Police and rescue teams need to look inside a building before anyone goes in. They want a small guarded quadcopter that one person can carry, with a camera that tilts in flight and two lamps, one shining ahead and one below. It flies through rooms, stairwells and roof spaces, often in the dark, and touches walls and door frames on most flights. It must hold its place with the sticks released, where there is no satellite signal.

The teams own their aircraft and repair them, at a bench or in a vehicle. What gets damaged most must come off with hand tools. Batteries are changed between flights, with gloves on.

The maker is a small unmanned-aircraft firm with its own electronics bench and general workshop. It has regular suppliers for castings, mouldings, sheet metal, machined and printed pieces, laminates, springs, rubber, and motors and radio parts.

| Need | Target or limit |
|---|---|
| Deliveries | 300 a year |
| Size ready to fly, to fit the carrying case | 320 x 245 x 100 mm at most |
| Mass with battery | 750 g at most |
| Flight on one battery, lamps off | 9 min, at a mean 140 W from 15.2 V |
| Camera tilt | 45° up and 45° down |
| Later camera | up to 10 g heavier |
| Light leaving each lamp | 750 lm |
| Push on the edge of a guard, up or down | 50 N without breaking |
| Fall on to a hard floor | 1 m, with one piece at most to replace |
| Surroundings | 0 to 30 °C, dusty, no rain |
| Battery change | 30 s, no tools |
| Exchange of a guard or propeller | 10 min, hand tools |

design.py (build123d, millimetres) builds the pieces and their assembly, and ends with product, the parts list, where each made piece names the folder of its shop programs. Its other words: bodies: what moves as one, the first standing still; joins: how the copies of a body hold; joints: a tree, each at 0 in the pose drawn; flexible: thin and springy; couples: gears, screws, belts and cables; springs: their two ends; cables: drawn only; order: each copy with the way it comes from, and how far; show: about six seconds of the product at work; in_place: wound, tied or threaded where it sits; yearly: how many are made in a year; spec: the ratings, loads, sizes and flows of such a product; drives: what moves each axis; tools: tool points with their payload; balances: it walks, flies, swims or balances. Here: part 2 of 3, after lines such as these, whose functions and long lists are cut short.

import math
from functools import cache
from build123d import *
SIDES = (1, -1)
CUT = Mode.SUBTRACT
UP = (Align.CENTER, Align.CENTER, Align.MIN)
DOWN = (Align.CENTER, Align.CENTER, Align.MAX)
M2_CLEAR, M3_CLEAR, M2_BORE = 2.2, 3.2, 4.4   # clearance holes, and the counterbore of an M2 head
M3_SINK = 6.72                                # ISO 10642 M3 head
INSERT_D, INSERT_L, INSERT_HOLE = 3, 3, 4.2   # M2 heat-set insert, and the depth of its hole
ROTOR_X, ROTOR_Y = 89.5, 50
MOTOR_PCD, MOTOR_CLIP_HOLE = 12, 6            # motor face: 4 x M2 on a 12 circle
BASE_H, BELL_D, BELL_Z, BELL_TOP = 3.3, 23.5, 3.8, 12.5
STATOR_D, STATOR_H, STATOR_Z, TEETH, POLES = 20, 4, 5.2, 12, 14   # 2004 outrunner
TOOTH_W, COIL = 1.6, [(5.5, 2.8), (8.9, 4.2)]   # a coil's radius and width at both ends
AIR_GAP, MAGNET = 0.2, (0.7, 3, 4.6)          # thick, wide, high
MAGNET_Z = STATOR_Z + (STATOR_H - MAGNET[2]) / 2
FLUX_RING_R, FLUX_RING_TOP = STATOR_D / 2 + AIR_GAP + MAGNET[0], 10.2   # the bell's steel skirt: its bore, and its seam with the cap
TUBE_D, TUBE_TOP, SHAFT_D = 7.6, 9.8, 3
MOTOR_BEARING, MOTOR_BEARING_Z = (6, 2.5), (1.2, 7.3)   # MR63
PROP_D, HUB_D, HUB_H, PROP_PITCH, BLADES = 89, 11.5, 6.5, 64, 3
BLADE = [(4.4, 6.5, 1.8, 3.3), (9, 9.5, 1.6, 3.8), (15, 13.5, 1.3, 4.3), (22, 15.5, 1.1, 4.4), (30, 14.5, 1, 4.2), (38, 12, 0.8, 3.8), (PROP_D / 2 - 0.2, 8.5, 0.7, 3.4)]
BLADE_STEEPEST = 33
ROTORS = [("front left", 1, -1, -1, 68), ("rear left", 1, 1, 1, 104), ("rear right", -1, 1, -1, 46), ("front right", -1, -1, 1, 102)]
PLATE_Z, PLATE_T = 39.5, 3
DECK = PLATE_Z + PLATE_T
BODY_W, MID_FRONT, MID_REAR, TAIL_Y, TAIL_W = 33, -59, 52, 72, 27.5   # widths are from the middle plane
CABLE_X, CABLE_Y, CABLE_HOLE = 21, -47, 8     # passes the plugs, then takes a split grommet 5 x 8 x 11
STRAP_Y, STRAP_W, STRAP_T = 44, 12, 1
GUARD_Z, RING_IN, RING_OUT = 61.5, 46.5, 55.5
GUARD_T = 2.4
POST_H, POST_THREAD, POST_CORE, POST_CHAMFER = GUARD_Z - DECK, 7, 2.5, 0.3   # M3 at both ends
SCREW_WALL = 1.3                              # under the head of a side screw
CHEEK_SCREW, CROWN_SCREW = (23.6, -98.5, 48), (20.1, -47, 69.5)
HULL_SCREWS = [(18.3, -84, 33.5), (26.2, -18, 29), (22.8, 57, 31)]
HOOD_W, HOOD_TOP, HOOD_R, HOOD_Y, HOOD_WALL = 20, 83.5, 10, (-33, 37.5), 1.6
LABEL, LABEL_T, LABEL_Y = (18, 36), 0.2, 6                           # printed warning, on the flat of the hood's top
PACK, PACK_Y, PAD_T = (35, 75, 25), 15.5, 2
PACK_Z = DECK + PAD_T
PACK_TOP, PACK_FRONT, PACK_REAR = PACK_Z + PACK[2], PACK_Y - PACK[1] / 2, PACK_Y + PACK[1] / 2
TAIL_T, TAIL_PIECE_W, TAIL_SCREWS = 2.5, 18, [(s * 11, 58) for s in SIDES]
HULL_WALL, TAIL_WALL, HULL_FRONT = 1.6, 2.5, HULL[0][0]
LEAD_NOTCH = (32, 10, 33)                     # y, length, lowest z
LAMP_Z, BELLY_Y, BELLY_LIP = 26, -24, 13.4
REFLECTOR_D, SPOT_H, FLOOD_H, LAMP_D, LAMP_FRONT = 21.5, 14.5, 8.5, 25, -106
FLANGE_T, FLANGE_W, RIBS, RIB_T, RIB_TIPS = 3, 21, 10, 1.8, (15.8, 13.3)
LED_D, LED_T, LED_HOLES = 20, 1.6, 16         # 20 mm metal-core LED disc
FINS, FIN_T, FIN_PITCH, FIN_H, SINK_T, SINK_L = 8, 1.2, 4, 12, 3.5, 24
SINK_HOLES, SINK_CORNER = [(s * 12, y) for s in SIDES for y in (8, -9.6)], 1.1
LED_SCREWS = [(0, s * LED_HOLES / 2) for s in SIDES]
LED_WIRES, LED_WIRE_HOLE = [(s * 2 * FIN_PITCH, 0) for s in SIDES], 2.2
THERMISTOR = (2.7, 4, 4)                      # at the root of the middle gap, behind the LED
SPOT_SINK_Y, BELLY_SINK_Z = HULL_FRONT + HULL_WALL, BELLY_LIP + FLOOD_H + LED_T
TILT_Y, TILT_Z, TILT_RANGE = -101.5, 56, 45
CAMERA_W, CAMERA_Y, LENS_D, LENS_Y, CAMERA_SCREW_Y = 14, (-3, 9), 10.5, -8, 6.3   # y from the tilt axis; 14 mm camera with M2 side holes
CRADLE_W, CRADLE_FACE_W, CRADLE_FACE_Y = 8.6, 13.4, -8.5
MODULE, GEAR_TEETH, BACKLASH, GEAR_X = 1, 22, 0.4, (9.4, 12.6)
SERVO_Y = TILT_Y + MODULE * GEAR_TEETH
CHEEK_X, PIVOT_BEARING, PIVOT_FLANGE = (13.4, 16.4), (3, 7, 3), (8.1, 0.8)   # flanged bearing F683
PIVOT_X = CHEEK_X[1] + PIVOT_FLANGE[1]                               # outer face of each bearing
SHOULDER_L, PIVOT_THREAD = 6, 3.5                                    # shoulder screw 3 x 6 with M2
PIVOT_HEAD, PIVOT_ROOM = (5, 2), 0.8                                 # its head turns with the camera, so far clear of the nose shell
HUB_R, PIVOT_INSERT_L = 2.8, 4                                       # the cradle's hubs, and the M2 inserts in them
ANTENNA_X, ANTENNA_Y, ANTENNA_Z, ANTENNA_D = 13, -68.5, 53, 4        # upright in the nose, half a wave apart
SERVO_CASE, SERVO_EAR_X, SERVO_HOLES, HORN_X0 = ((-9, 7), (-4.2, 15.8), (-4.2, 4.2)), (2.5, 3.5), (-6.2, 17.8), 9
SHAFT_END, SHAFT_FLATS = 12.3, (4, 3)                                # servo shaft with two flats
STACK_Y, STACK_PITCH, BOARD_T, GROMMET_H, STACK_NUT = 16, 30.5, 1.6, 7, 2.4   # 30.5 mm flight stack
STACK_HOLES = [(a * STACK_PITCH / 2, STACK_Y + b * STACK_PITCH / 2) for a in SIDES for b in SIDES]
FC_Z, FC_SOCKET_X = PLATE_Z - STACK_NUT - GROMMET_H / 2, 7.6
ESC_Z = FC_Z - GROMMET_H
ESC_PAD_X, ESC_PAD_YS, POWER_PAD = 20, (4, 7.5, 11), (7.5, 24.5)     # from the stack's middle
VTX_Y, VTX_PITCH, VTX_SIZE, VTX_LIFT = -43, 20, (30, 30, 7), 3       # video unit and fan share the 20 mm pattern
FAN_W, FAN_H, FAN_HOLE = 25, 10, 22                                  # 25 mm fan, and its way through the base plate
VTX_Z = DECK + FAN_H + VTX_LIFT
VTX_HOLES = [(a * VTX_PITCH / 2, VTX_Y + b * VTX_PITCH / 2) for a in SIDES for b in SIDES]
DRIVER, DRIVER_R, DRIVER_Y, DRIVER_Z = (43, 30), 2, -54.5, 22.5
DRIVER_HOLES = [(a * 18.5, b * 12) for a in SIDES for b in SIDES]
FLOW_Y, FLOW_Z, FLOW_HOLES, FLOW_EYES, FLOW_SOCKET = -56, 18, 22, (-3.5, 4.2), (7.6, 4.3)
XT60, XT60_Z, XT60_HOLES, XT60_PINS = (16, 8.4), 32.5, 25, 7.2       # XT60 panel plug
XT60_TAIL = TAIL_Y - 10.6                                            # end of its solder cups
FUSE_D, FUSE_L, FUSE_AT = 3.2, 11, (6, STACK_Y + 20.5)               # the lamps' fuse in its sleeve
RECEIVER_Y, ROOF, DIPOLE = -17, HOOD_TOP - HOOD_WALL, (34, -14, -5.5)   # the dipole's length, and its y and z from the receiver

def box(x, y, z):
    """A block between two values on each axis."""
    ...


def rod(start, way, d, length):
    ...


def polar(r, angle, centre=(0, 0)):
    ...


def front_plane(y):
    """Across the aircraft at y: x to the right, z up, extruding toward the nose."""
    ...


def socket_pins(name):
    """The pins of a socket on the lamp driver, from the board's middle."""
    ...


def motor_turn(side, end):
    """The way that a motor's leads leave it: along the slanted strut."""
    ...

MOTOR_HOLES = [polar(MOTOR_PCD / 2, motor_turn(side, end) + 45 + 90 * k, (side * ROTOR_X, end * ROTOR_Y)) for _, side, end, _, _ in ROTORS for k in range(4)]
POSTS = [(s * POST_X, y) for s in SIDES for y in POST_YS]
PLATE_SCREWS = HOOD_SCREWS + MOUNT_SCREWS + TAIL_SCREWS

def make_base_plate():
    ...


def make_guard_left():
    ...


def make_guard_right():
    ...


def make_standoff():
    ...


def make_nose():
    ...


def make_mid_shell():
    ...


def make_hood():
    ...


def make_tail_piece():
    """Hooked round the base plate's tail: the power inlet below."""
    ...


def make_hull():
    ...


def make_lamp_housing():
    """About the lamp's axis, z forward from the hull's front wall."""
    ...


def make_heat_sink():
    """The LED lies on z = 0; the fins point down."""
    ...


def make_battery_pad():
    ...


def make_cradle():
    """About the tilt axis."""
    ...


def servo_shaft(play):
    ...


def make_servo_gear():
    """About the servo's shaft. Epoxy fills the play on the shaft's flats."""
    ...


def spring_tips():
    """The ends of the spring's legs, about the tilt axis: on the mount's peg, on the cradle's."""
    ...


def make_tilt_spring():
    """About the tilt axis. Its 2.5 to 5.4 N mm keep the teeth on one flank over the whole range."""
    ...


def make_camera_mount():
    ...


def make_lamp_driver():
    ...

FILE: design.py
# ---------------------------------------------------------------- bought: motor, propeller

def make_motor_base():
    """The leads leave toward +x."""
    with BuildPart() as base:
        with BuildSketch() as cross:
            Circle(5.2)
            for angle in (45, 135):
                SlotCenterToCenter(MOTOR_PCD, 4.8, rotation=angle)
            with PolarLocations(MOTOR_PCD / 2, 4, 45):
                Circle(2 / 2, mode=CUT)
        extrude(amount=BASE_H)
        Cylinder(TUBE_D / 2, TUBE_TOP, align=UP)
        Cylinder(TUBE_D / 2 + 0.5, STATOR_Z, align=UP)
        add(box((4, 11.5), (-2.3, 2.3), (0.8, BASE_H - 0.3)))   # sleeve round the leads
        Cylinder(2.4, TUBE_TOP, align=UP, mode=CUT)
        Cylinder(3.2, MOTOR_BEARING_Z[0], align=UP, mode=CUT)
        with Locations(*[(0, 0, z) for z in MOTOR_BEARING_Z]):
            Cylinder(MOTOR_BEARING[0] / 2, MOTOR_BEARING[1], align=UP, mode=CUT)
    return base.part


def stator_sketch():
    with BuildSketch() as iron:
        Circle(STATOR_D / 2)
        Circle(STATOR_D / 2 - 0.8, mode=CUT)
        with PolarLocations(STATOR_D / 2, TEETH, 180 / TEETH):
            Rectangle(3, 1.2, mode=CUT)
        with PolarLocations(7, TEETH):
            Rectangle(5, TOOTH_W)
        Circle(5.3)
        Circle(TUBE_D / 2, mode=CUT)
    return iron.sketch


def make_motor_stator():
    with BuildPart() as stator:
        extrude(Plane.XY.offset(STATOR_Z) * stator_sketch(), amount=STATOR_H)
    return stator.part


def make_motor_winding():
    middle = STATOR_Z + STATOR_H / 2
    with BuildPart() as coil:
        for radius, width in COIL:
            with BuildSketch(Plane((radius, 0, middle), x_dir=(0, 1, 0), z_dir=(1, 0, 0))):
                RectangleRounded(width, STATOR_H + 2, 0.9)
        loft()
        with Locations((0, 0, middle)):
            Box(STATOR_D, TOOTH_W, STATOR_H, mode=CUT)
    with BuildPart() as winding:
        with PolarLocations(0, TEETH):
            add(coil.part)
        with Locations((0, 0, STATOR_Z - 0.8)):   # links from coil to coil
            Cylinder(6, 0.6, align=UP)
            Cylinder(5, 0.6, align=UP, mode=CUT)
    return winding.part


def make_motor_bell():
    """The bell's cap; its spigot centres the flux ring."""
    r, spigot, foot = BELL_D / 2, FLUX_RING_R - 0.6, MAGNET_Z + MAGNET[2]
    with BuildPart() as bell:
        with BuildSketch(Plane.XZ):
            Polygon((spigot, foot), (FLUX_RING_R, foot), (FLUX_RING_R, FLUX_RING_TOP), (r, FLUX_RING_TOP),
                    (r, 10.4), (r - 1, 11.4), (HUB_D / 2, BELL_TOP - 0.3), (HUB_D / 2, BELL_TOP), (2.5, BELL_TOP),
                    (2.5, 10.6), (4.5, 10.6), (5.5, 11), (r - 2, 10.6), (spigot, FLUX_RING_TOP), align=None)
        revolve(axis=Axis.Z)
        with BuildSketch(Plane.XY.offset(10.1)), PolarLocations(8.2, 6):
            SlotOverall(6, 3.6, rotation=90)
        extrude(amount=3, mode=CUT)
    return bell.part


def make_motor_flux_ring():
    """The bell's skirt: it carries the flux from each magnet to its neighbours."""
    with BuildPart() as ring:
        with BuildSketch(Plane.XY.offset(BELL_Z)):
            Circle(BELL_D / 2)
            Circle(FLUX_RING_R, mode=CUT)
        extrude(amount=FLUX_RING_TOP - BELL_Z)
    return ring.part


def make_motor_magnets():
    with BuildPart() as magnets:
        with BuildSketch(Plane.XY.offset(MAGNET_Z)):
            with PolarLocations(FLUX_RING_R, POLES):
                Rectangle(MAGNET[1], MAGNET[1])
            Circle(FLUX_RING_R, mode=Mode.INTERSECT)
            Circle(STATOR_D / 2 + AIR_GAP, mode=CUT)
        extrude(amount=MAGNET[2])
    return magnets.part


def make_motor_shaft():
    """With its clip under the lower bearing, and an M5 end for the propeller."""
    r, top = SHAFT_D / 2, BELL_TOP + HUB_H + 7
    with BuildPart() as shaft:
        with BuildSketch(Plane.XZ):
            Polygon((0, 0), (r, 0), (r, 0.6), (2.1, 0.6), (2.1, 1.15), (r, 1.15), (r, TUBE_TOP + 0.05), (2, TUBE_TOP + 0.05), (2, 10.1), (3.5, 10.1), (3.5, 10.6), (2.5, 10.6),
                    (2.5, top - 0.5), (2, top), (0, top), align=None)
        revolve(axis=Axis.Z)
        with Locations((0, 0, top)):
            Hole(1.1, 5)
    return shaft.part


def blade_section(radius, chord, thick, height, sense):
    angle = min(math.atan(PROP_PITCH / (2 * math.pi * radius)), math.radians(BLADE_STEEPEST))
    along, up = Vector(0, sense * math.cos(angle), math.sin(angle)), Vector(0, -sense * math.sin(angle), math.cos(angle))
    at = lambda share, lift: Vector(radius, 0, height) + along * (share * chord) + up * lift
    camber = 0.05 * chord
    back = [at(-0.5, 0.15), at(-0.2, camber + 0.4 * thick), at(0.2, camber + 0.5 * thick), at(0.5, 0.2)]
    face = [at(0.5, -0.2), at(0.2, camber - 0.5 * thick), at(-0.2, camber - 0.4 * thick), at(-0.5, -0.15)]
    return Face(Wire([Edge.make_spline(back), Edge.make_line(back[-1], face[0]), Edge.make_spline(face), Edge.make_line(face[-1], back[0])]))


def make_propeller(sense):
    with BuildPart() as blade:
        loft([blade_section(*row, sense) for row in BLADE])
    with BuildPart() as propeller:
        Cylinder(HUB_D / 2, HUB_H, align=UP)
        with PolarLocations(0, BLADES):
            add(blade.part)
        Cylinder(5.05 / 2, HUB_H, align=UP, mode=CUT)   # on the M5 shaft
    return propeller.part


# ---------------------------------------------------------------- bought: electrics

def make_camera():
    with BuildPart() as camera:
        with BuildSketch(front_plane(CAMERA_Y[1])):
            RectangleRounded(CAMERA_W, CAMERA_W, 1)
        extrude(amount=CAMERA_Y[1] - CAMERA_Y[0])
        with BuildSketch():
            with BuildLine():
                Polyline((2.6, LENS_Y + 0.8), (3, LENS_Y + 0.8), (3, LENS_Y + 0.4), (3.6, LENS_Y + 0.4), (4.4, LENS_Y),
                         (LENS_D / 2, LENS_Y), (LENS_D / 2, 0), (0, 0), (0, LENS_Y + 0.1))
                TangentArc((0, LENS_Y + 0.1), (2.6, LENS_Y + 0.8), tangent=(1, 0))
            make_face()
        revolve(axis=Axis.Y)
        add([rod((s * CAMERA_W / 2, CAMERA_SCREW_Y, 0), (-s, 0, 0), 2, 3.2) for s in SIDES], mode=CUT)
    return camera.part


def make_servo_case():
    with BuildPart() as case:
        add(box(*SERVO_CASE))
        fillet(case.edges().filter_by(Axis.X), 0.8)
        add(rod((0, 0, 0), (1, 0, 0), 8, HORN_X0))
        add(box(SERVO_EAR_X, (SERVO_HOLES[0] - 1.8, SERVO_HOLES[1] + 1.8), (-3, 3)))
        add([rod((0, y, 0), (1, 0, 0), 1.8, 5) for y in SERVO_HOLES], mode=CUT)
        add(rod((HORN_X0, 0, 0), (-1, 0, 0), SHAFT_FLATS[0] + 0.1, 4), mode=CUT)
    return case.part


def make_servo_output():
    with BuildPart() as output:
        add(rod((GEAR_X[0], 0, 0), (-1, 0, 0), SHAFT_FLATS[0], GEAR_X[0] - HORN_X0 + 3.95))
        extrude(Plane.YZ.offset(GEAR_X[0]) * servo_shaft(0), amount=SHAFT_END - GEAR_X[0])
        add(rod((SHAFT_END, 0, 0), (-1, 0, 0), 2, 4), mode=CUT)
    return output.part


def make_reflector(height):
    """A faceted cone; it stands on the LED disc."""
    facets = 36
    with BuildPart() as reflector:
        with BuildSketch(Plane.XZ):
            Polygon((0, 0), (4.8, 0), (5.6, 1.9), (9, 0.6 * height), (REFLECTOR_D / 2 - 0.2, height - 1),
                    (REFLECTOR_D / 2, height - 1), (REFLECTOR_D / 2, height), (0, height), align=None)
        revolve(axis=Axis.Z)
        for z, r in ((0, 3.9), (1.9, 4.8), (0.6 * height, 8.2), (height, REFLECTOR_D / 2 - 0.6)):
            with BuildSketch(Plane.XY.offset(z)):
                RegularPolygon(r, facets)
        loft(ruled=True, mode=CUT)
    return reflector.part


def make_led():
    with BuildPart() as led:
        with BuildSketch():
            Circle(LED_D / 2)
            with Locations(*LED_SCREWS, *LED_WIRES):
                Circle(M2_CLEAR / 2, mode=CUT)
        extrude(amount=LED_T)
        with Locations((0, 0, LED_T)):
            Box(5, 5, 0.7, align=UP)
        with Locations((0, 0, LED_T + 0.7)):
            Sphere(2.2, arc_size1=0, align=UP)
    return led.part


def stack_board(size):
    with BuildSketch() as outline:
        RectangleRounded(size, size, 3.5)
        with GridLocations(STACK_PITCH, STACK_PITCH, 2, 2):
            Circle(2, mode=CUT)
    return outline.sketch


def make_flight_controller():
    top = BOARD_T / 2
    with BuildPart() as board:
        extrude(stack_board(37), amount=top, both=True)
        with Locations((1, 0, top)):
            Box(10, 10, 1.4, rotation=(0, 0, 45), align=UP)   # processor
        with Locations((11, 7, top), (11, -7, top), (0, 12, top)):
            Box(3, 3, 1, align=UP)   # gyro, barometer, flash
        with BuildSketch(Plane((-19.3, 0, top + 1.55), x_dir=(0, 1, 0), z_dir=(1, 0, 0))):
            SlotOverall(9, 3.2)   # USB-C
        extrude(amount=7.5)
        with BuildSketch(Plane((-19.3, 0, top + 1.55), x_dir=(0, 1, 0), z_dir=(1, 0, 0))):
            SlotOverall(8.3, 2.5)
        extrude(amount=6.2, mode=CUT)
        with Locations(*[(x, -16.3, top) for x in (-FC_SOCKET_X, 0, FC_SOCKET_X)]):
            Box(7, 4.3, 2.9, align=UP)   # keyed sockets: receiver, servo, video unit
        with Locations(*[(x, -16.3, -top) for x in (-FC_SOCKET_X, 0, FC_SOCKET_X)], (0, 16.3, -top)):
            Box(7, 4.3, 2.9, align=DOWN)   # keyed sockets: hull, fan, spare, speed controller
        with Locations((-6, 5, -top), (6, 5, -top)):
            Box(4.5, 4.5, 2, align=DOWN)   # chokes of the 5 V and 9 V regulators
    return board.part


def make_speed_controller():
    top = BOARD_T / 2
    with BuildPart() as board:
        extrude(stack_board(39), amount=top, both=True)
        with BuildSketch():
            with Locations(*[(a * ESC_PAD_X, b * y) for a in SIDES for b in SIDES for y in ESC_PAD_YS]):
                Rectangle(3, 2.4)   # motor pads
            with Locations((0, POWER_PAD[1] - 2.5)):
                RectangleRounded(21, 9, 1.5)   # battery pads
        extrude(amount=top, both=True)
        for z, align in ((top, UP), (-top, DOWN)):
            with Locations((-13.5, 0, z), (13.5, 0, z)), GridLocations(4, 3.8, 2 if z < 0 else 1, 6):
                Box(3.3, 3.3, 1, align=align)   # transistors
        with Locations((0, 0, top)), GridLocations(10, 12, 2, 2):
            Box(4, 4, 0.9, align=UP)   # one processor a motor
        with Locations((0, 16.3, top)):
            Box(7, 4.3, 2, align=UP)   # keyed socket to the flight controller
        with Locations((0, 17, -top)):
            Box(6.4, 3.2, 1, align=DOWN)   # current shunt
    return board.part


def make_capacitor():
    with BuildPart() as capacitor:
        add(rod((0, 0, 0), (0, 1, 0), 10, 12.5))
        fillet(capacitor.edges().filter_by(GeomType.CIRCLE), 0.8)
        add([box((s * 2.1, s * 2.9), (-6, 1), (-0.3, 0.4)) for s in SIDES])
    return capacitor.part


def make_video_unit():
    with BuildPart() as unit:
        with BuildSketch():
            RectangleRounded(*VTX_SIZE[:2], 2.2)
            with GridLocations(VTX_PITCH, VTX_PITCH, 2, 2):
                Circle(2 / 2, mode=CUT)
        extrude(amount=VTX_SIZE[2])
        with GridLocations(2.6, 0, 6, 1):
            Box(1.3, VTX_SIZE[1], 1.2, align=UP, mode=CUT)   # ribs of the heat spreader, toward the fan
    return unit.part


def make_fan():
    """It blows toward -z."""
    throat, hub = FAN_W - 1.6, 12
    with BuildPart() as fan:
        with BuildSketch():
            RectangleRounded(FAN_W, FAN_W, 2.5)
            Circle(throat / 2, mode=CUT)
            with GridLocations(VTX_PITCH, VTX_PITCH, 2, 2):
                Circle(2.8 / 2, mode=CUT)
        extrude(amount=FAN_H)
        Cylinder(hub / 2, FAN_H - 1, align=UP)
        with PolarLocations(throat / 3 + 0.5, 3):
            Box(throat / 3 - 1, 1.2, 1.2, align=UP)   # struts
        with Locations((0, 0, FAN_H / 2 + 0.5)), PolarLocations(8.2, 5):
            Box(5.4, 7, 0.6, rotation=(40, 0, 0))   # blades
    return fan.part


def make_antenna():
    with BuildPart() as antenna:
        add(rod((0, 0, 16), (0, 0, 1), 9, 10))
        fillet(antenna.edges().filter_by(GeomType.CIRCLE), 1.5)
        Cylinder(ANTENNA_D / 2, 17, align=UP)
    return antenna.part

def make_receiver():
    """With its dipole, which lies across the aircraft; the taped face is on z = 0."""
    length, y, z = DIPOLE
    feed = Vector(0, y + 8, z + 3)
    with BuildPart() as receiver:
        Box(11, 18, 4, align=DOWN)
        add([rod((0, -8, -3), feed, 1.2, feed.length), rod((-length / 2, y, z), (1, 0, 0), 2, length)])
    return receiver.part


def make_thermistor():
    with BuildPart() as bead:
        Box(*THERMISTOR, align=DOWN)
        fillet(bead.edges().filter_by(Axis.X), 1)
    return bead.part


def make_flow_module():
    with BuildPart() as module:
        with BuildSketch():
            RectangleRounded(FLOW_HOLES + 5, 15, 2)
            with GridLocations(FLOW_HOLES, 0, 2, 1):
                Circle(M2_CLEAR / 2, mode=CUT)
        extrude(amount=SCREW_WALL)
        with Locations((FLOW_EYES[0], 0)):
            Cylinder(3.3, 4.8, align=DOWN)   # lens
        with Locations((FLOW_EYES[1], 0)):
            Box(3.6, 6.4, 4, align=DOWN)   # laser rangefinder
        with Locations((*FLOW_SOCKET, SCREW_WALL)):
            Box(4.2, 6, 1.6, align=(Align.MAX, Align.CENTER, Align.MIN))   # keyed socket
    return module.part


def make_battery():
    with BuildPart() as pack:
        Box(*PACK, align=UP)
        fillet(pack.edges(), 2.5)
    return pack.part


def make_warning_label():
    with BuildPart() as label:
        with BuildSketch():
            RectangleRounded(*LABEL, 1.5)
        extrude(amount=LABEL_T)
    return label.part


def make_strap():
    height = PACK_TOP - PLATE_Z
    with BuildPart() as strap:
        for grow, mode in ((STRAP_T, Mode.ADD), (0, CUT)):
            with BuildSketch(front_plane(STRAP_Y)) as loop:
                with Locations((0, PLATE_Z + height / 2)):
                    Rectangle(PACK[0] + 2 * grow, height + 2 * grow)
                fillet(loop.vertices().group_by(Axis.Y)[-1], 2.5 + grow)
                fillet(loop.vertices().group_by(Axis.Y)[0], 0.7 + grow)
            extrude(amount=STRAP_W / 2, both=True, mode=mode)
    return strap.part


def xt60_shape(shrink):
    """The keyed section of an XT60."""
    w, h = XT60[0] / 2 - shrink, XT60[1] / 2 - shrink
    with BuildSketch() as section:
        Polygon((-w, -h), (w - 2.4, -h), (w, 2.4 - h), (w, h - 2.4), (w - 2.4, h), (-w, h), align=None)
    return section.sketch


def make_power_inlet():
    """Its flange bears on y = 0, on the tail piece's front."""
    with BuildPart() as inlet:
        extrude(front_plane(TAIL_T) * xt60_shape(0), amount=10.5)
        with BuildSketch(front_plane(0)):
            SlotOverall(XT60_HOLES + 7, XT60[1])
            with GridLocations(XT60_HOLES, 0, 2, 1):
                Circle(2.5 / 2, mode=CUT)
        extrude(amount=3.5)
        extrude(front_plane(TAIL_T) * xt60_shape(0.9), amount=7.5, mode=CUT)
        add([rod((s * XT60_PINS / 2, 0, 0), (0, -1, 0), 3.5, TAIL_Y - XT60_TAIL) for s in SIDES])
    return inlet.part


def make_fuse():
    """It lies under a board whose face is on z = 0, with its short leg toward +y."""
    with BuildPart() as fuse:
        add(rod((0, 0, -FUSE_D / 2), (0, -1, 0), FUSE_D, FUSE_L))
        fillet(fuse.edges().filter_by(GeomType.CIRCLE), 0.5)
        add(box((-0.3, 0.3), (-1, 2.5), (-0.8, 0)))
    return fuse.part


def make_battery_plug():
    with BuildPart() as plug:
        extrude(front_plane(TAIL_T + 8.5) * xt60_shape(0), amount=8.5)
        extrude(front_plane(TAIL_T) * xt60_shape(0.9), amount=7.2)
        add([rod((s * XT60_PINS / 2, 0.5, 0), (0, -1, 0), 3.5, 8) for s in SIDES], mode=CUT)
    return plug.part


# ---------------------------------------------------------------- bought: fasteners and bearings

def make_screw(d, length, head_d, head_h, crown, socket):
    """The head bears on z = 0; crown is the diameter of its top, socket the hexagon across flats."""
    with BuildPart() as screw:
        with BuildSketch(Plane.XZ):
            shoulder = head_h - min((head_d - crown) / 2, 0.75 * head_h)
            Polygon((0, -length), (0.38 * d, -length), (d / 2, 0.12 * d - length), (d / 2, 0),
                    (head_d / 2, 0), (head_d / 2, shoulder), (crown / 2, head_h), (0, head_h), align=None)
        revolve(axis=Axis.Z)
        with BuildSketch(Plane.XY.offset(head_h)):
            RegularPolygon(socket / 2, 6, major_radius=False)
        extrude(amount=-0.55 * head_h, mode=CUT)
    return screw.part


def make_countersunk_screw(length):
    with BuildPart() as screw:
        with BuildSketch(Plane.XZ):
            Polygon((0, -length), (1.2, -length), (1.5, 0.3 - length), (1.5, 1.5 - M3_SINK / 2), (M3_SINK / 2, 0), (0, 0), align=None)
        revolve(axis=Axis.Z)
        with BuildSketch():
            RegularPolygon(1, 6, major_radius=False)
        extrude(amount=-1.3, mode=CUT)
    return screw.part


def make_nut(d, flats, height, collar=0, flange=0):
    """A hexagon nut; collar is the height of a lock nut's nylon ring."""
    with BuildPart() as nut:
        with BuildSketch():
            RegularPolygon(flats / 2, 6, major_radius=False)
        extrude(amount=height)
        if collar:
            Cylinder(0.47 * flats, height + collar, align=UP)
            fillet(nut.edges().group_by(Axis.Z)[-1], 0.45 * collar)
        if flange:
            Cylinder(flange / 2, 0.7, align=UP)
            with Locations((0, 0, 0.7)):
                Cone(flange / 2, flats / 2 - 0.2, 0.8, align=UP)
        Cylinder(d / 2, height + collar, align=UP, mode=CUT)
    return nut.part


def make_ring(bore, outside, height, align=UP):
    with BuildPart() as ring:
        Cylinder(outside / 2, height, align=align)
        Cylinder(bore / 2, height, align=align, mode=CUT)
    return ring.part


def make_flanged_ring():
    """The outer ring of a flanged bearing, with its sunk shields; the flange's outer face is on z = 0."""
    _, outside, width = PIVOT_BEARING
    with BuildPart() as ring:
        Cylinder(outside / 2, width, align=DOWN)
        Cylinder(PIVOT_FLANGE[0] / 2, PIVOT_FLANGE[1], align=DOWN)
        Cylinder(4.34 / 2, width, align=DOWN, mode=CUT)
        with Locations((0, 0, 0), (0, 0, -width)):
            Cylinder(3, 0.5, mode=CUT)
    return ring.part


def make_shoulder_screw():
    with BuildPart() as screw:
        add(make_screw(2, SHOULDER_L + PIVOT_THREAD, *PIVOT_HEAD, 4.6, 2))
        Cylinder((PIVOT_BEARING[0] - 0.01) / 2, SHOULDER_L, align=DOWN)
    return screw.part


def make_grommet(inside, hole, outside, panel, height, split=False):
    with BuildPart() as grommet:
        Cylinder(outside / 2, height)
        Cylinder(outside / 2, panel, mode=CUT)
        Cylinder(hole / 2, panel)
        Cylinder(inside / 2, height, mode=CUT)
        if split:
            Box(0.1, outside, height, align=(Align.CENTER, Align.MAX, Align.CENTER), mode=CUT)
    return grommet.part


# ---------------------------------------------------------------- places

def facing(point, way):
    """A place whose z points that way."""
    return Plane(point, z_dir=way).location


def beside(screws, out):
    return [facing((s * (x + out), y, z), (s, 0, 0)) for x, y, z in screws for s in SIDES]


def upright(points, z, way=1):
    return [facing((x, y, z), (0, 0, way)) for x, y in points]


MOTORS = [Location((side * ROTOR_X, end * ROTOR_Y, DECK), (0, 0, motor_turn(side, end))) for _, side, end, _, _ in ROTORS]
HUBS = [Location((side * ROTOR_X, end * ROTOR_Y, DECK + BELL_TOP), (0, 0, angle)) for _, side, end, _, angle in ROTORS]
SPOT, BELLY = Location((0, SPOT_SINK_Y, LAMP_Z), (90, 0, 0)), Location((0, BELLY_Y, BELLY_SINK_Z), (180, 0, 0))
TILT, SERVO, INLET = Location((0, TILT_Y, TILT_Z)), Location((0, SERVO_Y, TILT_Z)), Location((0, TAIL_Y, XT60_Z))
DRIVER_BOSSES = [(x, DRIVER_Y + y) for x, y in DRIVER_HOLES]
FLOW_BOSSES = [(s * FLOW_HOLES / 2, FLOW_Y) for s in SIDES]
ESC_FACE = ESC_Z - BOARD_T / 2   # the open side, where all leads are soldered
SIDE_SCREWS = [CHEEK_SCREW, CROWN_SCREW, *HULL_SCREWS]

if __name__ == "__main__":
    standoff, sink, led, antenna, thermistor = make_standoff(), make_heat_sink(), make_led(), make_antenna(), make_thermistor()
    grommet, cable_grommet = make_grommet(3, 4, 5.6, BOARD_T, GROMMET_H), make_grommet(5, CABLE_HOLE, 11, PLATE_T, 6, split=True)
    base, stator, winding, bell, magnets, shaft = make_motor_base(), make_motor_stator(), make_motor_winding(), make_motor_bell(), make_motor_magnets(), make_motor_shaft()
    flux_ring = make_motor_flux_ring()
    prop_cw, prop_ccw, prop_nut = make_propeller(-1), make_propeller(1), make_nut(5, 8, 5, 2, 10.5)
    motor_bearing, inner_ring, outer_ring = make_ring(SHAFT_D + 0.02, *MOTOR_BEARING), make_ring(3, 4.3, 3, DOWN), make_flanged_ring()
    insert, spacer, bush = make_ring(2, INSERT_D, INSERT_L, DOWN), make_ring(M2_CLEAR, 4, VTX_LIFT), make_ring(1.1, LED_WIRE_HOLE + 0.3, SINK_T, DOWN)
    m2x4, m2x6, m2x8, m2x20 = (make_screw(2, length, 3.8, 2, 3.4, 1.5) for length in (4, 6, 8, 20))
    pan_m2x5, pan_m2x6 = (make_screw(2, length, 4, 1.6, 2.4, 1.3) for length in (5, 6))
    stack_screw, inlet_screw, servo_screw = make_countersunk_screw(25), make_screw(2.5, 6, 4.7, 1.4, 2.2, 1.5), make_screw(1.7, 5, 3.2, 1.4, 2.2, 1)
    sunk_screw, stack_nut, lock_nut = make_countersunk_screw(8), make_nut(3, 5.5, STACK_NUT), make_nut(3, 5.5, 2.4, 1.6)
    frame_screw, pivot_screw, pivot_insert = make_screw(3, 8, 5.7, 1.65, 2.6, 2), make_shoulder_screw(), make_ring(2, INSERT_D, PIVOT_INSERT_L, DOWN)
    pivots = beside([(PIVOT_X, TILT_Y, TILT_Z)], 0)
    assembly = Compound(children=[
        Location() * make_base_plate(),  # Base plate-1
        Location((0, 0, GUARD_Z)) * make_guard_left(),  # Guard left-1
        Location((0, 0, GUARD_Z)) * make_guard_right(),  # Guard right-1
        *[place * standoff for place in upright(POSTS, DECK)],  # Standoff
        *[place * frame_screw for place in upright(POSTS, PLATE_Z, -1)],  # Standoff screw
        *[place * sunk_screw for place in upright(POSTS, GUARD_Z + GUARD_T)],  # Guard screw
        Location() * make_nose(),  # Nose shell-1
        Location() * make_mid_shell(),  # Mid shell-1
        Location() * make_hood(),  # Battery hood-1
        Location((0, LABEL_Y, HOOD_TOP)) * make_warning_label(),  # Warning label-1
        Location() * make_hull(),  # Hull-1
        Location() * make_tail_piece(),  # Tail piece-1
        *[place * m2x4 for place in beside(SIDE_SCREWS, SCREW_WALL)],  # Side screw
        *[place * m2x6 for place in upright(PLATE_SCREWS, PLATE_Z, -1)],  # Plate screw
        *[place * insert for place in beside(SIDE_SCREWS, 0) + upright(PLATE_SCREWS, DECK, -1) + upright(DRIVER_BOSSES, DRIVER_Z) + upright(FLOW_BOSSES, FLOW_Z)],  # Insert
        *[place * base for place in MOTORS],  # Motor base
        *[place * stator for place in MOTORS],  # Motor stator
        *[place * winding for place in MOTORS],  # Motor winding
        *[place * Pos(0, 0, z) * motor_bearing for place in MOTORS for z in MOTOR_BEARING_Z],  # Motor bearing
        *[place * bell for place in MOTORS],  # Motor bell
        *[place * flux_ring for place in MOTORS],  # Motor flux ring
        *[place * magnets for place in MOTORS],  # Motor magnets
        *[place * shaft for place in MOTORS],  # Motor shaft
        *[place * pan_m2x6 for place in upright(MOTOR_HOLES, PLATE_Z, -1)],  # Motor screw
        *[place * prop_cw for place in HUBS[0::2]],  # Propeller CW
        *[place * prop_ccw for place in HUBS[1::2]],  # Propeller CCW
        *[HUBS[k] * Pos(0, 0, HUB_H) * prop_nut for k in (0, 2, 3)],  # Propeller nut
        HUBS[1] * Pos(0, 0, HUB_H) * prop_nut,  # Blue propeller nut-1
        Location() * make_camera_mount(),  # Camera mount-1
        TILT * make_cradle(),  # Camera cradle-1
        TILT * make_camera(),  # Camera-1
        *[place * m2x4 for place in beside([(CRADLE_W, TILT_Y + CAMERA_SCREW_Y, TILT_Z)], 0)],  # Camera screw
        *[place * outer_ring for place in pivots],  # Tilt bearing outer
        *[place * inner_ring for place in pivots],  # Tilt bearing inner
        *[place * Pos(0, 0, -SHOULDER_L) * pivot_insert for place in pivots],  # Pivot insert
        *[place * pivot_screw for place in pivots],  # Pivot screw
        TILT * make_tilt_spring(),  # Tilt spring-1
        SERVO * make_servo_case(),  # Servo case-1
        SERVO * make_servo_output(),  # Servo output-1
        SERVO * make_servo_gear(),  # Servo gear-1
        SERVO * facing((SHAFT_END + SCREW_WALL, 0, 0), (1, 0, 0)) * m2x4,  # Gear screw-1
        *[SERVO * facing((SERVO_EAR_X[1], y, 0), (1, 0, 0)) * servo_screw for y in SERVO_HOLES],  # Servo screw
        SPOT * Pos(0, 0, HULL_WALL) * make_lamp_housing(),  # Lamp housing-1
        *[place * sink for place in (SPOT, BELLY)],  # Heat sink
        *[place * Pos(x, y) * bush for place in (SPOT, BELLY) for x, y in LED_WIRES],  # Lead bush
        *[place * Pos(0, 0, -SINK_T) * thermistor for place in (SPOT, BELLY)],  # Thermistor
        *[place * led for place in (SPOT, BELLY)],  # LED
        *[place * Pos(x, y, LED_T) * pan_m2x5 for place in (SPOT, BELLY) for x, y in LED_SCREWS],  # LED screw
        SPOT * Pos(0, 0, LED_T) * make_reflector(SPOT_H),  # Spot reflector-1
        BELLY * Pos(0, 0, LED_T) * make_reflector(FLOOD_H),  # Flood reflector-1
        *[place * Pos(x, y, HULL_WALL + FLANGE_T) * m2x8 for place in (SPOT, BELLY) for x, y in SINK_HOLES],  # Lamp screw
        Location((0, DRIVER_Y, DRIVER_Z)) * make_lamp_driver(),  # Lamp driver-1
        Location((0, FLOW_Y, FLOW_Z)) * make_flow_module(),  # Flow module-1
        *[place * m2x4 for place in upright(DRIVER_BOSSES, DRIVER_Z + BOARD_T) + upright(FLOW_BOSSES, FLOW_Z + SCREW_WALL)],  # Board screw
        *[place * stack_screw for place in upright(STACK_HOLES, DECK)],  # Stack screw
        *[place * stack_nut for place in upright(STACK_HOLES, PLATE_Z, -1)],  # Stack nut
        *[place * grommet for z in (FC_Z, ESC_Z) for place in upright(STACK_HOLES, z)],  # Grommet
        *[place * lock_nut for place in upright(STACK_HOLES, ESC_Z - GROMMET_H / 2, -1)],  # Stack lock nut
        Location((0, STACK_Y, FC_Z)) * make_flight_controller(),  # Flight controller-1
        Location((0, STACK_Y, ESC_Z)) * make_speed_controller(),  # Speed controller-1
        Location((0, STACK_Y + POWER_PAD[1] + 3.5, ESC_FACE - 0.4)) * make_capacitor(),  # Capacitor-1
        Location((*FUSE_AT, ESC_FACE)) * make_fuse(),  # Lamp fuse-1
        Location((0, VTX_Y, DECK)) * make_fan(),  # Fan-1
        Location((0, VTX_Y, VTX_Z)) * make_video_unit(),  # Video unit-1
        *[Location((s * CABLE_X, CABLE_Y, PLATE_Z + PLATE_T / 2)) * cable_grommet for s in SIDES],  # Cable grommet
        *[place * spacer for place in upright(VTX_HOLES, DECK + FAN_H)],  # Video spacer
        *[place * m2x20 for place in upright(VTX_HOLES, PLATE_Z, -1)],  # Video screw
        *[Location((s * ANTENNA_X, ANTENNA_Y, ANTENNA_Z)) * antenna for s in SIDES],  # Video antenna
        Location((0, RECEIVER_Y, ROOF)) * make_receiver(),  # Receiver-1
        INLET * make_power_inlet(),  # Power inlet-1
        *[INLET * facing((s * XT60_HOLES / 2, TAIL_T, 0), (0, 1, 0)) * inlet_screw for s in SIDES],  # Inlet screw
        INLET * make_battery_plug(),  # Battery plug-1
        Location((0, PACK_Y, DECK)) * make_battery_pad(),  # Battery pad-1
        Location((0, PACK_Y, PACK_Z)) * make_battery(),  # Battery-1
        Location() * make_strap(),  # Battery strap-1
    ])


# ---------------------------------------------------------------- the product

def copies(name, *numbers):
    return [f"{name}-{k}" for k in numbers]


def every(name, count):
    return copies(name, *range(1, count + 1))


def put(names, way, travel):
    return {"put": [names] if isinstance(names, str) else names, "from": list(way), "travel": travel}


def from_both_sides(name, first, travel):
    return [put(f"{name}-{first + k}", (s, 0, 0), travel) for k, s in enumerate(SIDES)]


def cable(d, colour, points, radius=None):
    """A cable in straight runs from corner to corner, with round bends."""
    radius, points = radius or 3.3 * d, [Vector(p) for p in points]
    ways = [(b - a).normalized() for a, b in zip(points, points[1:])]
    through = [["frame", points[0], ways[0]]]
    for corner, before, after in zip(points[1:], ways, ways[1:]):
        reach = radius * math.tan(math.radians(before.get_angle(after)) / 2)
        through += [["frame", corner - before * reach, before], ["frame", corner + after * reach, after]]
    through.append(["frame", points[-1], ways[-1]])
    return {"d": d, "finish": f"{colour} rubber", "through": [[body, [round(v, 2) for v in p], [round(v, 3) for v in way]] for body, p, way in through]}


def ribbon(colours, points, across=(1, 0, 0), pins=None):
    """Signal cores side by side; across is the way that their row lies at the first point. With pins, each core goes on to its own pin of the lamp driver."""
    points, across = [Vector(p) for p in points], Vector(across)
    ways, mitres = [(b - a).normalized() for a, b in zip(points, points[1:])], []
    for before, after in zip(ways[:1] + ways, ways + ways[-1:]):
        mitres.append(across - before * (across.dot(before + after) / before.dot(before + after)))
        across = mitres[-1] - after * mitres[-1].dot(after)
    return [cable(CORE_D, colour, [p + m * (CORE_D * (k - (len(colours) - 1) / 2)) for p, m in zip(points, mitres)] + (down_to(pins[k]) if pins else []))
            for k, colour in enumerate(colours)]


def down_to(pin, height=None):
    """The last two points of a lead that comes down to a pin of the lamp driver."""
    return [(pin[0], DRIVER_Y + pin[1], z) for z in (height or LEAD_Z, DRIVER_Z + BOARD_T)]


def up_through_plate(s, layer, height):
    """Beside the belly lamp's fins, through the cross wall's notch and up through a grommet, in the upper (0) or lower (1) layer."""
    z, y = UNDER_PLATE - layer, CABLE_Y + 0.6 - 1.2 * layer
    return [(s * CHANNEL_X, CROSS_Y - 2.5 * layer, z), (s * CHANNEL_X, -32, z), (s * CABLE_X, -40, z), (s * CABLE_X, y, z), (s * CABLE_X, y, height)]


def motor_lead(side, end, k):
    """Lead k of three: along the slanted strut, down between the struts, through the hull's notch and round the speed controller's edge to its pad."""
    start = Location((side * ROTOR_X, end * ROTOR_Y, DECK + 1.9), (0, 0, motor_turn(side, end)))
    spread, y, x = -side * end * 1.45 * (k - 1), end * (LEAD_NOTCH[0] + 1.5 * k), side * (ESC_PAD_X + 5)
    pad_y, pad_z = STACK_Y + end * ESC_PAD_YS[k if end > 0 else 2 - k], ESC_FACE - 0.65
    run = [(x, y + 8, 24 - 1.5 * k), (x, pad_y, 24 - 1.5 * k)] if end < 0 else [(x, pad_y, pad_z)]
    return cable(1.3, "black", [(start * Pos(11.5, spread)).position, (start * Pos(19, spread)).position, (side * 58, y + end * 3.5, DECK + 3.2 - 0.5 * k),
                                (side * 46, y + end * 3, DECK + 1.8), (side * 39, y + end, 35.5), (x, y, 35.5), *run, (side * ESC_PAD_X, pad_y, pad_z)])


def lamp_leads(name, place):
    """From a socket of the driver, between the fins of that lamp's sink: two leads through its bushes to the LED, two to the thermistor."""
    mouth = (LEAD_Z - LAMP_Z, -SINK_T - FIN_H - 0.5) if name == "spot" else (SINK_L / 2 + 1, BELLY_SINK_Z - LEAD_Z)
    leads = []
    for pin, (d, colour) in zip(socket_pins(name), ((1, "red"), (0.6, "white"), (0.6, "white"), (1, "black"))):
        x, z = (pin[0] / 2, -SINK_T - THERMISTOR[2]) if colour == "white" else (math.copysign(LED_WIRES[0][0], pin[0]), LED_T)
        in_sink = [(place * Pos(x, *p)).position for p in (mouth, (0, -FIN_H), (0, z))]
        leads.append(cable(d, colour, [*down_to(pin)[::-1], *in_sink], 3 * d))
    return leads


ABOVE, BELOW, AHEAD, BEHIND, LEFT = (0, 0, 1), (0, 0, -1), (0, -1, 0), (0, 1, 0), (1, 0, 0)
ALLOY_PLATE = {"material": "aluminium 7075-T6", "finish": "black anodised aluminium"}
GLASS_EPOXY = {"material": "FR4", "finish": "#1e1f21 plastic"}
PRINTED = {"material": "PA12", "finish": "#2a2b2d plastic"}
MOTOR = "brushless outrunner motor 2004, 3000 rpm/V, 15.2 V, 15 A peak, N42SH magnets, NO20 laminations, M5 shaft"
SERVO_UNIT = "digital sub-micro servo 5 V, 0.08 N m, 120 deg of travel"
PIVOT_UNIT = "flanged ball bearing F683ZZ 3 x 7 x 3"
TURNING = ("Motor bell", "Motor flux ring", "Motor magnets", "Motor shaft")
PROPELLERS = ["Propeller CW-1", "Propeller CCW-1", "Propeller CW-2", "Propeller CCW-2"]
PROP_NUTS = ["Propeller nut-1", "Blue propeller nut-1", "Propeller nut-2", "Propeller nut-3"]
INSERT_HOSTS = {"Camera mount-1": (1, 2, 5, 6, 15, 16), "Mid shell-1": (3, 4, 7, 8, 9, 10), "Battery hood-1": (11, 12, 13, 14),
                "Tail piece-1": (17, 18), "Hull-1": (19, 20, 21, 22, 23, 24)}
FC_EDGE, FC_UPPER, FC_LOWER, UNDER_PLATE = STACK_Y - 18.45, FC_Z + 2.3, FC_Z - 2.3, PLATE_Z - 2.1
CHANNEL_X, CROSS_Y = 18.3, -7.5      # where leads run beside the belly lamp, and across behind it
LEAD_Z = DRIVER_Z + BOARD_T + 11.2   # a mated JST PH plug of 8, and the bend above it
POLE_COLOURS, CORE_D = {1: "red", -1: "black"}, 0.8
SERIAL = ("black", "red", "white", "yellow")   # ground, supply, receive, transmit


def thread(d, pitch, start, end, male=False):
    return {"male": male, "d": d, "pitch": pitch, "from": list(start), "to": list(end)}


def fastener(name, finish="blackened steel"):
    return {"bought": name, "finish": finish}


def unit(name, material, finish, grams, threads=()):
    return {"bought": name, "material": material, "finish": finish, "grams": grams, **({"threads": list(threads)} if threads else {})}


def spin(turns, tilt):
    return {"tilt": tilt, **{f"{name} rotor": 360 * turns for name, *_ in ROTORS}}


product = {
    "name": "Guarded FPV quadcopter with tilting camera and two lamps",
    "yearly": 300,
    "balances": True,
    "pieces": {
        "Base plate": {"folder": "base_plate", **ALLOY_PLATE},
        "Guard left": {"folder": "guard_left", **GLASS_EPOXY},
        "Guard right": {"folder": "guard_right", **GLASS_EPOXY},
        "Standoff": {"folder": "standoff", "material": "aluminium 6061-T6", "finish": "black anodised aluminium",
                     "threads": [thread(3, 0.5, (0, 0, 0), (0, 0, POST_THREAD)), thread(3, 0.5, (0, 0, POST_H), (0, 0, POST_H - POST_THREAD))]},
        "Nose shell": {"folder": "nose_shell", **PRINTED},
        "Mid shell": {"folder": "mid_shell", **PRINTED},
        "Battery hood": {"folder": "battery_hood", "material": "PA12", "finish": "#17181a paint"},
        "Hull": {"folder": "hull", **PRINTED},
        "Tail piece": {"folder": "tail_piece", **PRINTED},
        "Lamp housing": {"folder": "lamp_housing", **PRINTED},
        "Camera mount": {"folder": "camera_mount", **PRINTED},
        "Camera cradle": {"folder": "camera_cradle", **PRINTED},
        "Tilt spring": {"folder": "tilt_spring", "material": "stainless spring steel 301", "finish": "blackened steel", "flexible": True},
        "Servo gear": {"folder": "servo_gear", **PRINTED},
        "Heat sink": {"folder": "heat_sink", "material": "aluminium 6061-T6", "finish": "black anodised aluminium"},
        "Lamp driver": {"folder": "lamp_driver", "material": "FR4", "finish": "green plastic"},
        "Battery pad": {"folder": "battery_pad", "material": "rubber EPDM", "finish": "black rubber"},
        "Motor base": unit(MOTOR, "aluminium", "#55575b aluminium", 1.6,
                           [thread(2, 0.4, (*p, 0), (*p, BASE_H)) for p in (polar(MOTOR_PCD / 2, 45 + 90 * k) for k in range(4))]),
        "Motor stator": unit(MOTOR, "steel", "#4f6b55 paint", 4.7),
        "Motor winding": unit(MOTOR, "copper", "copper", 3.6),
        "Motor bearing": unit(MOTOR, "steel", "steel", 0.3),
        "Motor bell": unit(MOTOR, "aluminium", "#55575b aluminium", 1.1),
        "Motor flux ring": unit(MOTOR, "steel", "#55575b steel", 3),
        "Motor magnets": unit(MOTOR, "NdFeB", "nickel", 1),
        "Motor shaft": unit(MOTOR, "steel", "steel", 2.8, [thread(5, 0.8, (0, 0, BELL_TOP + HUB_H + 7), (0, 0, BELL_TOP + 3), True)]),
        "Propeller CW": unit("three-blade propeller 3.5 x 2.5 inch, clockwise, 5 mm bore", "PC", "#3a3d3f plastic", 2),
        "Propeller CCW": unit("three-blade propeller 3.5 x 2.5 inch, anticlockwise, 5 mm bore", "PC", "#3a3d3f plastic", 2),
        "Propeller nut": unit("flanged nylon-insert lock nut M5", "steel", "#55575b steel", 1.8, [thread(5, 0.8, (0, 0, 0), (0, 0, 7))]),
        "Blue propeller nut": unit("flanged nylon-insert lock nut M5, blue zinc", "steel", "#6f86ad steel", 1.8, [thread(5, 0.8, (0, 0, 0), (0, 0, 7))]),
        "Camera": unit("digital FPV camera 14 x 14, 5 V 0.6 W", "ABS", "#101113 plastic", 5,
                       [thread(2, 0.4, (s * CAMERA_W / 2, CAMERA_SCREW_Y, 0), (s * (CAMERA_W / 2 - 3.2), CAMERA_SCREW_Y, 0)) for s in SIDES]),
        "Servo case": unit(SERVO_UNIT, "ABS", "black plastic", 4),
        "Servo output": unit(SERVO_UNIT, "brass", "brass", 0.5, [thread(2, 0.4, (SHAFT_END, 0, 0), (SHAFT_END - 4, 0, 0))]),
        "Tilt bearing outer": unit(PIVOT_UNIT, "steel", "steel", 0.4),
        "Tilt bearing inner": unit(PIVOT_UNIT, "steel", "steel", 0.1),
        "Pivot screw": unit("precision shoulder screw 3 x 6, M2", "stainless steel", "stainless steel", 0.6,
                            [thread(2, 0.4, (0, 0, -SHOULDER_L), (0, 0, -SHOULDER_L - PIVOT_THREAD), True)]),
        "Fan": unit("axial fan 25 x 25 x 10, 5 V 1 W, 18000 rpm, 2.3 l/s, 120 Pa", "PBT", "black plastic", 7),
        "Thermistor": unit("PTC limit thermistor 80 C, 100 ohm, with leads", "ceramic", "blue plastic", 0.2),
        "LED": unit("white LED 12 V 8 W 1000 lm on a 20 mm metal-core disc", "aluminium", "#e8e4d4 paint", 1.6),
        "Spot reflector": unit("faceted LED reflector 21.5 x 14.5, 20 deg", "PC", "chrome", 0.8),
        "Flood reflector": unit("faceted LED reflector 21.5 x 8.5, 60 deg", "PC", "chrome", 0.5),
        "Flight controller": unit("flight controller board 30.5 x 30.5, 15.2 V, with gyro, barometer, 5 V 2 A and 9 V 2 A regulators", "FR4", "#8c1f1c plastic", 9),
        "Speed controller": unit("four-in-one brushless speed controller board 30.5 x 30.5, 15.2 V, 35 A a channel", "FR4", "#8c1f1c plastic", 13),
        "Capacitor": unit("low-ESR electrolytic capacitor 470 uF 25 V, 10 x 12.5", "aluminium", "#1d4a3c plastic", 2),
        "Video unit": unit("digital video transmitter 5.8 GHz, 9 V 5 W, 20 x 20, with heat spreader", "aluminium", "#6a6c70 aluminium", 15,
                           [thread(2, 0.4, (x, y - VTX_Y, 0), (x, y - VTX_Y, VTX_SIZE[2])) for x, y in VTX_HOLES]),
        "Video antenna": unit("5.8 GHz stub antenna with coaxial lead", "ABS", "black plastic", 2),
        "Receiver": unit("2.4 GHz control receiver 5 V with short T dipole antenna", "FR4", "black plastic", 2.5),
        "Flow module": unit("optical flow and laser range sensor module 5 V", "FR4", "#1b2f55 plastic", 2.5),
        "Battery": unit("high-voltage lithium-polymer battery 4S 15.2 V 1380 mAh 90C", "PVC", "#77797b plastic", 125),   # without its balance lead
        "Battery plug": unit("XT60 plug on the battery's leads, 60 A", "PA6", "yellow plastic", 4),
        "Power inlet": unit("XT60 panel connector, 60 A", "PA6", "yellow plastic", 5,
                            [thread(2.5, 0.45, (s * XT60_HOLES / 2, 0, 0), (s * XT60_HOLES / 2, -3.5, 0)) for s in SIDES]),
        "Battery strap": unit("hook-and-loop battery strap 12 x 200", "fabric", "#6b6c6e fabric", 2),
        "Warning label": unit("self-adhesive label 18 x 36, printed: propellers, keep fingers and cords clear, disarm before reaching in", "PVC", "yellow plastic", 0.2),
        "Grommet": unit("silicone damping grommet M3 x 7", "silicone", "yellow rubber", 0.12),
        "Cable grommet": unit("split rubber grommet 5 x 8 x 11 for a 3 mm panel", "rubber", "black rubber", 0.3),
        "Lamp fuse": unit("axial fuse 2 A 125 V in shrink sleeve", "ceramic", "black plastic", 0.3),
        "Lead bush": unit("silicone bush 1.1 x 2.5 x 3.5", "silicone", "white rubber", 0.01),
        "Video spacer": unit("nylon spacer 2.2 x 4 x 3", "PA6", "black plastic", 0.03),
        "Insert": {"bought": "INSERT M2x3"},
        "Pivot insert": {"bought": "INSERT M2x4"},
        "Standoff screw": fastener("ISO7380 M3x8"),
        "Guard screw": fastener("ISO10642 M3x8"),
        "Side screw": fastener("ISO4762 M2x4", "stainless steel"),
        "Plate screw": fastener("ISO4762 M2x6"),
        "Motor screw": fastener("ISO7045 M2x6"),
        "Camera screw": fastener("ISO4762 M2x4"),
        "Gear screw": fastener("ISO4762 M2x4"),
        "Servo screw": fastener("TAPPING 1.7x5", "zinc steel"),
        "LED screw": fastener("ISO7045 M2x5", "stainless steel"),
        "Lamp screw": fastener("ISO4762 M2x8"),
        "Board screw": fastener("ISO4762 M2x4"),
        "Stack screw": fastener("ISO10642 M3x25"),
        "Stack nut": fastener("ISO4032 M3", "zinc steel"),
        "Stack lock nut": fastener("ISO10511 M3", "zinc steel"),
        "Video screw": fastener("ISO4762 M2x20"),
        "Inlet screw": fastener("ISO7380 M2.5x6"),
    },
    "bodies": {
        "frame": ["Base plate-1"],
        **{f"{name} rotor": [*(f"{part}-{k + 1}" for part in TURNING), PROPELLERS[k], PROP_NUTS[k]] for k, (name, *_) in enumerate(ROTORS)},
        "camera": ["Camera cradle-1", "Camera-1", *every("Camera screw", 2), *every("Pivot insert", 2), *every("Pivot screw", 2), "Tilt spring-1", *every("Tilt bearing inner", 2)],
        "servo shaft": ["Servo output-1", "Servo gear-1", "Gear screw-1"],
    },
    # Screws into metal are set with medium threadlocker, and each LED disc lies on thermal paste
    "joins": [
        *[[insert, host, "press"] for host, numbers in INSERT_HOSTS.items() for insert in copies("Insert", *numbers)],   # knurled and melted in
        *[[name, "Camera cradle-1", "press"] for name in every("Pivot insert", 2)],
        *[[name, "Camera mount-1", "press"] for name in every("Tilt bearing outer", 2)],
        ["Servo gear-1", "Servo output-1", "glue"],   # epoxy on the flats
        *[[name, "Camera mount-1", "snap"] for name in every("Video antenna", 2)],
        *[[f"Thermistor-{k}", f"Heat sink-{k}", "glue"] for k in (1, 2)],   # heat-conducting epoxy
        *[[f"Lead bush-{k + 1}", f"Heat sink-{k // 2 + 1}", "press"] for k in range(4)],
        ["Spot reflector-1", "LED-1", "glue"],
        ["Flood reflector-1", "LED-2", "glue"],
        ["Receiver-1", "Battery hood-1", "glue"],   # double-sided tape
        ["Warning label-1", "Battery hood-1", "glue"],   # its own adhesive
        ["Battery pad-1", "Base plate-1", "glue"],
        ["Capacitor-1", "Speed controller-1", "solder"],
        ["Lamp fuse-1", "Speed controller-1", "solder"],   # its sleeve is bedded on the board in silicone
        ["Battery plug-1", "Power inlet-1", "press"],   # sprung contacts, plugged and pulled by hand
        *[["Battery strap-1", name, "tie"] for name in ("Battery-1", "Base plate-1")],   # drawn tight and closed by hook and loop on top
    ],
    "joints": [
        *[{"name": f"{name} rotor", "type": "hinge", "on": "frame", "moves": f"{name} rotor", "at": [side * ROTOR_X, end * ROTOR_Y, DECK + STATOR_Z], "axis": [0, 0, sense]}
          for name, side, end, sense, _ in ROTORS],
        {"name": "tilt", "type": "hinge", "on": "frame", "moves": "camera", "at": [0, TILT_Y, TILT_Z], "axis": [-1, 0, 0], "range": [-TILT_RANGE, TILT_RANGE]},
        {"name": "servo", "type": "hinge", "on": "frame", "moves": "servo shaft", "at": [HORN_X0, SERVO_Y, TILT_Z], "axis": [-1, 0, 0], "range": [-TILT_RANGE, TILT_RANGE]},
    ],
    # The servo drives the camera; its end points are set to the tilt's range, inside its own 120 degrees
    "couples": [{"follows": "servo", "drive": "tilt", "ratio": -1, "between": ["Servo gear-1", "Camera cradle-1"]}],
    "springs": [{"copy": "Tilt spring-1", **{end: [body, [round(v, 2) for v in (TILT * Pos(tip)).position]] for end, body, tip in zip(("from", "to"), ("frame", "camera"), spring_tips())}}],

    "drives": [
        *[{"joint": f"{name} rotor", "by": [f"Motor stator-{k + 1}", f"Motor magnets-{k + 1}"], "rated": 0.025, "peak": 0.045, "speed": 35000 * 6}
          for k, (name, *_) in enumerate(ROTORS)],
        {"joint": "tilt", "by": ["Servo case-1", "Servo output-1"], "rated": 0.03, "peak": 0.08, "speed": 600},
    ],
    "tools": [{"on": "Camera cradle-1", "at": [0, TILT_Y + LENS_Y, TILT_Z], "payload_kg": 0.01}],   # a thermal camera's extra mass
    # Rails
    #   15.2 V (17.4 full), 9 to 13 A in hover, 62 A for seconds: battery, XT60, 14 AWG leads, speed controller. As on all such aircraft this
    #     rail has no fuse and the pack no cut-off, since either would drop the aircraft. The plug is the hard disconnect; the transmitter's arming
    #     switch and the receiver's failsafe stop all four motors through the flight controller, which also warns and lands on low voltage.
    #   15.2 V, 1.2 A: from a 2 A fuse on the speed controller's plus pad, through 24 AWG leads, to the lamp driver; 0.67 A at 12 V to each LED.
    #   15.2 V, 1 A: from the speed controller to the flight controller, in the ribbon with four motor signals and the shunt's voltage.
    #   9 V, 0.6 A: flight controller to the video unit, which feeds the camera.
    #   5 V, 1 A: flight controller to servo, receiver, fan and flow module. The fan runs whenever the battery is plugged in.
    # Each motor has three leads (15 A peak) to its channel of the speed controller (35 A), which senses back-EMF: no encoder, no brake.
    # The servo takes a pulse output, the lamp driver two; receiver, flow module and video unit each take a serial port.
    # Cooling: the fan draws about 1.4 l/s in at the camera window and over the battery, across the video unit's ribs, and drives it through the
    #   fins of both lamps: each of the three stays about 40 K over the outside air. From 75 C a lamp's thermistor turns its current down.
    # Leads are soldered at the speed controller's open side, the inlet and the LEDs. At sockets they end in keyed plugs, which are left out
    "cables": [
        *[motor_lead(side, end, k) for _, side, end, _, _ in ROTORS for k in range(3)],
        # Battery to its plug; inlet to the speed controller, bowed so that the stack floats
        *[cable(3.2, "grey", [(s * XT60_PINS / 2, y, z) for y, z in ((PACK_REAR, PACK_TOP - 4), (98, PACK_TOP - 11), (98, XT60_Z), (TAIL_Y + TAIL_T + 8.5, XT60_Z))], 13)
          for s in SIDES],
        *[cable(3.2, POLE_COLOURS[s], [(s * XT60_PINS / 2, XT60_TAIL, XT60_Z), (s * 4.6, 56.6, XT60_Z + 0.6), (s * 13, 48, ESC_FACE - 1.8),
                                       (s * POWER_PAD[0], STACK_Y + POWER_PAD[1], ESC_FACE - 1.6)], 9.6) for s in SIDES],
        # Speed controller to flight controller
        *[cable(0.5, colour, [(0.8 * k - 2.4, STACK_Y + y, z) for y, z in ((18.45, ESC_Z + 1.3), (22, ESC_Z + 1.3), (22, FC_LOWER + 0.4), (18.45, FC_LOWER + 0.4))])
          for k, colour in enumerate(("black", "red", *["white"] * 4, "yellow"))],
        # Two leads cross to the hull, and both unplug on the lamp driver while the hull hangs 60 below the plate:
        # the lamps' supply, and the link for dimming and the flow module, which lies in a loop under the speed controller
        *[cable(1.4, POLE_COLOURS[s], [*start, (5.2 + 0.8 * s, CROSS_Y + 0.8 * s, 22.5), (CHANNEL_X + 0.8 * s, CROSS_Y + 0.8 * s, 22.5), (CHANNEL_X + 0.8 * s, -30, LEAD_Z - 0.3),
                                       (CHANNEL_X + 0.8 * s, -39 - 0.5 * s, LEAD_Z - 0.3), *down_to(pin, LEAD_Z - 0.3)], 4.2)
          for s, pin, start in zip(SIDES, socket_pins("supply"), ([(FUSE_AT[0], FUSE_AT[1] - FUSE_L, ESC_FACE - FUSE_D / 2)],
                                                                 [(-POWER_PAD[0] + 2, FUSE_AT[1] + 1.5, ESC_FACE - 0.7), (-3, 33, 22.5), (4.4, 20, 22.5)]))],
        *ribbon(("blue", *SERIAL, "green"), [*[(-FC_SOCKET_X, y, z) for y, z in ((FC_EDGE, FC_LOWER), (-6.5, FC_LOWER), (-6.5, 23.6), (27, 23.6), (27, 18), (-6.5, 17))],
                                             *[(-CHANNEL_X, y, z) for y, z in ((-6.5, 17), (-15, 17), (-33, LEAD_Z), (-42, LEAD_Z))]], pins=socket_pins("link")),
        # Inside the hull: lamp driver to both lamps, and flow module to lamp driver, round the board's edge
        *lamp_leads("spot", SPOT), *lamp_leads("belly", BELLY),
        *ribbon(SERIAL, [(x, FLOW_Y + FLOW_SOCKET[1], z) for x, z in ((FLOW_SOCKET[0], FLOW_Z + 2), (24.3, FLOW_Z + 1.5), (24.3, LEAD_Z))], (0, 1, 0), socket_pins("flow")),
        # Flight controller to video unit, fan, receiver and servo
        *ribbon(SERIAL, [(FC_SOCKET_X, FC_EDGE, FC_UPPER), (FC_SOCKET_X, CROSS_Y, UNDER_PLATE), *up_through_plate(1, 0, VTX_Z + 1.5), (VTX_SIZE[0] / 2, CABLE_Y + 0.6, VTX_Z + 1.5)]),
        *ribbon(("black", "red"), [(0, FC_EDGE, FC_LOWER), (0, CROSS_Y - 2.5, FC_LOWER + 2), *up_through_plate(1, 1, 48.5), (FAN_W / 2, CABLE_Y - 0.6, 48.5)]),
        *ribbon(SERIAL, [(-FC_SOCKET_X, FC_EDGE, FC_UPPER), (-FC_SOCKET_X, CROSS_Y, UNDER_PLATE), *up_through_plate(-1, 0, 49), (-17.6, CABLE_Y + 0.6, 55), (-17.6, CABLE_Y + 0.6, 63),
                         (0, -40, 70), (0, -36, ROOF - 1.5), (0, RECEIVER_Y - 9, ROOF - 1.5)]),
        *ribbon(("black", "red", "orange"), [(0, FC_EDGE, FC_UPPER), (0, CROSS_Y - 2.5, UNDER_PLATE - 1), *up_through_plate(-1, 1, 47), (-CABLE_X, -59, 47), (-6.5, -59, 47),
                                             (-6.5, -68, 47), (-6.5, -68, TILT_Z + SERVO_CASE[2][0])]),
        # Camera to video unit: 70 long, in a free loop that the tilt draws on; video unit to its antennas
        {"d": 1.4, "finish": "black rubber", "through": [
            ["camera", [-5.2, TILT_Y + CAMERA_Y[1], TILT_Z - 3], [0, 1, 0]], ["camera", [-5.2, TILT_Y + CAMERA_Y[1] + 3.3, TILT_Z - 1.6], [0, 0.71, 0.71]],
            ["frame", [-5.2, -74, 77], [0, 1, 0]], ["frame", [-5.2, VTX_Y - 12, VTX_Z + VTX_SIZE[2]], [0, 0, -1]]]},
        *[cable(1.1, "black", [(s * ANTENNA_X, y, z) for y, z in ((VTX_Y - VTX_SIZE[1] / 2, VTX_Z + 3.5), (-61.5, VTX_Z + 3.5), (-61.5, ANTENNA_Z - 3.7),
                                                                  (ANTENNA_Y, ANTENNA_Z - 3.7), (ANTENNA_Y, ANTENNA_Z))], 3.3) for s in SIDES],
    ],
    "order": [
        {"put": ["Base plate-1"]},
        put(every("Stack screw", 4), ABOVE, 28),
        put(every("Stack nut", 4), BELOW, 25),
        put("Fan-1", ABOVE, 8),
        put(every("Video spacer", 4), ABOVE, 8),
        put("Video unit-1", ABOVE, 12),
        put(every("Video screw", 4), BELOW, 24),
        put(every("Cable grommet", 2), ABOVE, 8),   # round the leads, after their plugs have passed the plate
        {"group": "flight board", "steps": [{"put": ["Flight controller-1"]}, put(copies("Grommet", 1, 2, 3, 4), ABOVE, 8)]},
        put("@flight board", BELOW, 25),
        {"group": "power board", "steps": [{"put": ["Speed controller-1"]}, put(copies("Grommet", 5, 6, 7, 8), ABOVE, 8), put(["Capacitor-1", "Lamp fuse-1"], BELOW, 12)]},
        put("@power board", BELOW, 20),
        put(every("Stack lock nut", 4), BELOW, 8),
        {"group": "tail", "steps": [{"put": ["Tail piece-1"]}, put(copies("Insert", *INSERT_HOSTS["Tail piece-1"]), BELOW, 18),
                                    put("Power inlet-1", AHEAD, 28), put(every("Inlet screw", 2), BEHIND, 12)]},
        put("@tail", BEHIND, 25),
        put(copies("Plate screw", 7, 8), BELOW, 16),
        put("Battery pad-1", ABOVE, 8),
        {"group": "hood", "steps": [{"put": ["Battery hood-1"]}, put(copies("Insert", 11, 12, 13, 14), BELOW, 6), put("Receiver-1", AHEAD, 28),
                                    put("Warning label-1", ABOVE, 8)]},
        put("@hood", ABOVE, 28),
        put(copies("Plate screw", 1, 2, 3, 4), BELOW, 25),
        *[put([f"{part}-{k}" for part in ("Motor base", "Motor stator", "Motor winding", *TURNING)] + copies("Motor bearing", 2 * k - 1, 2 * k), ABOVE, 15) for k in (1, 2, 3, 4)],
        put(every("Motor screw", 16), BELOW, 10),
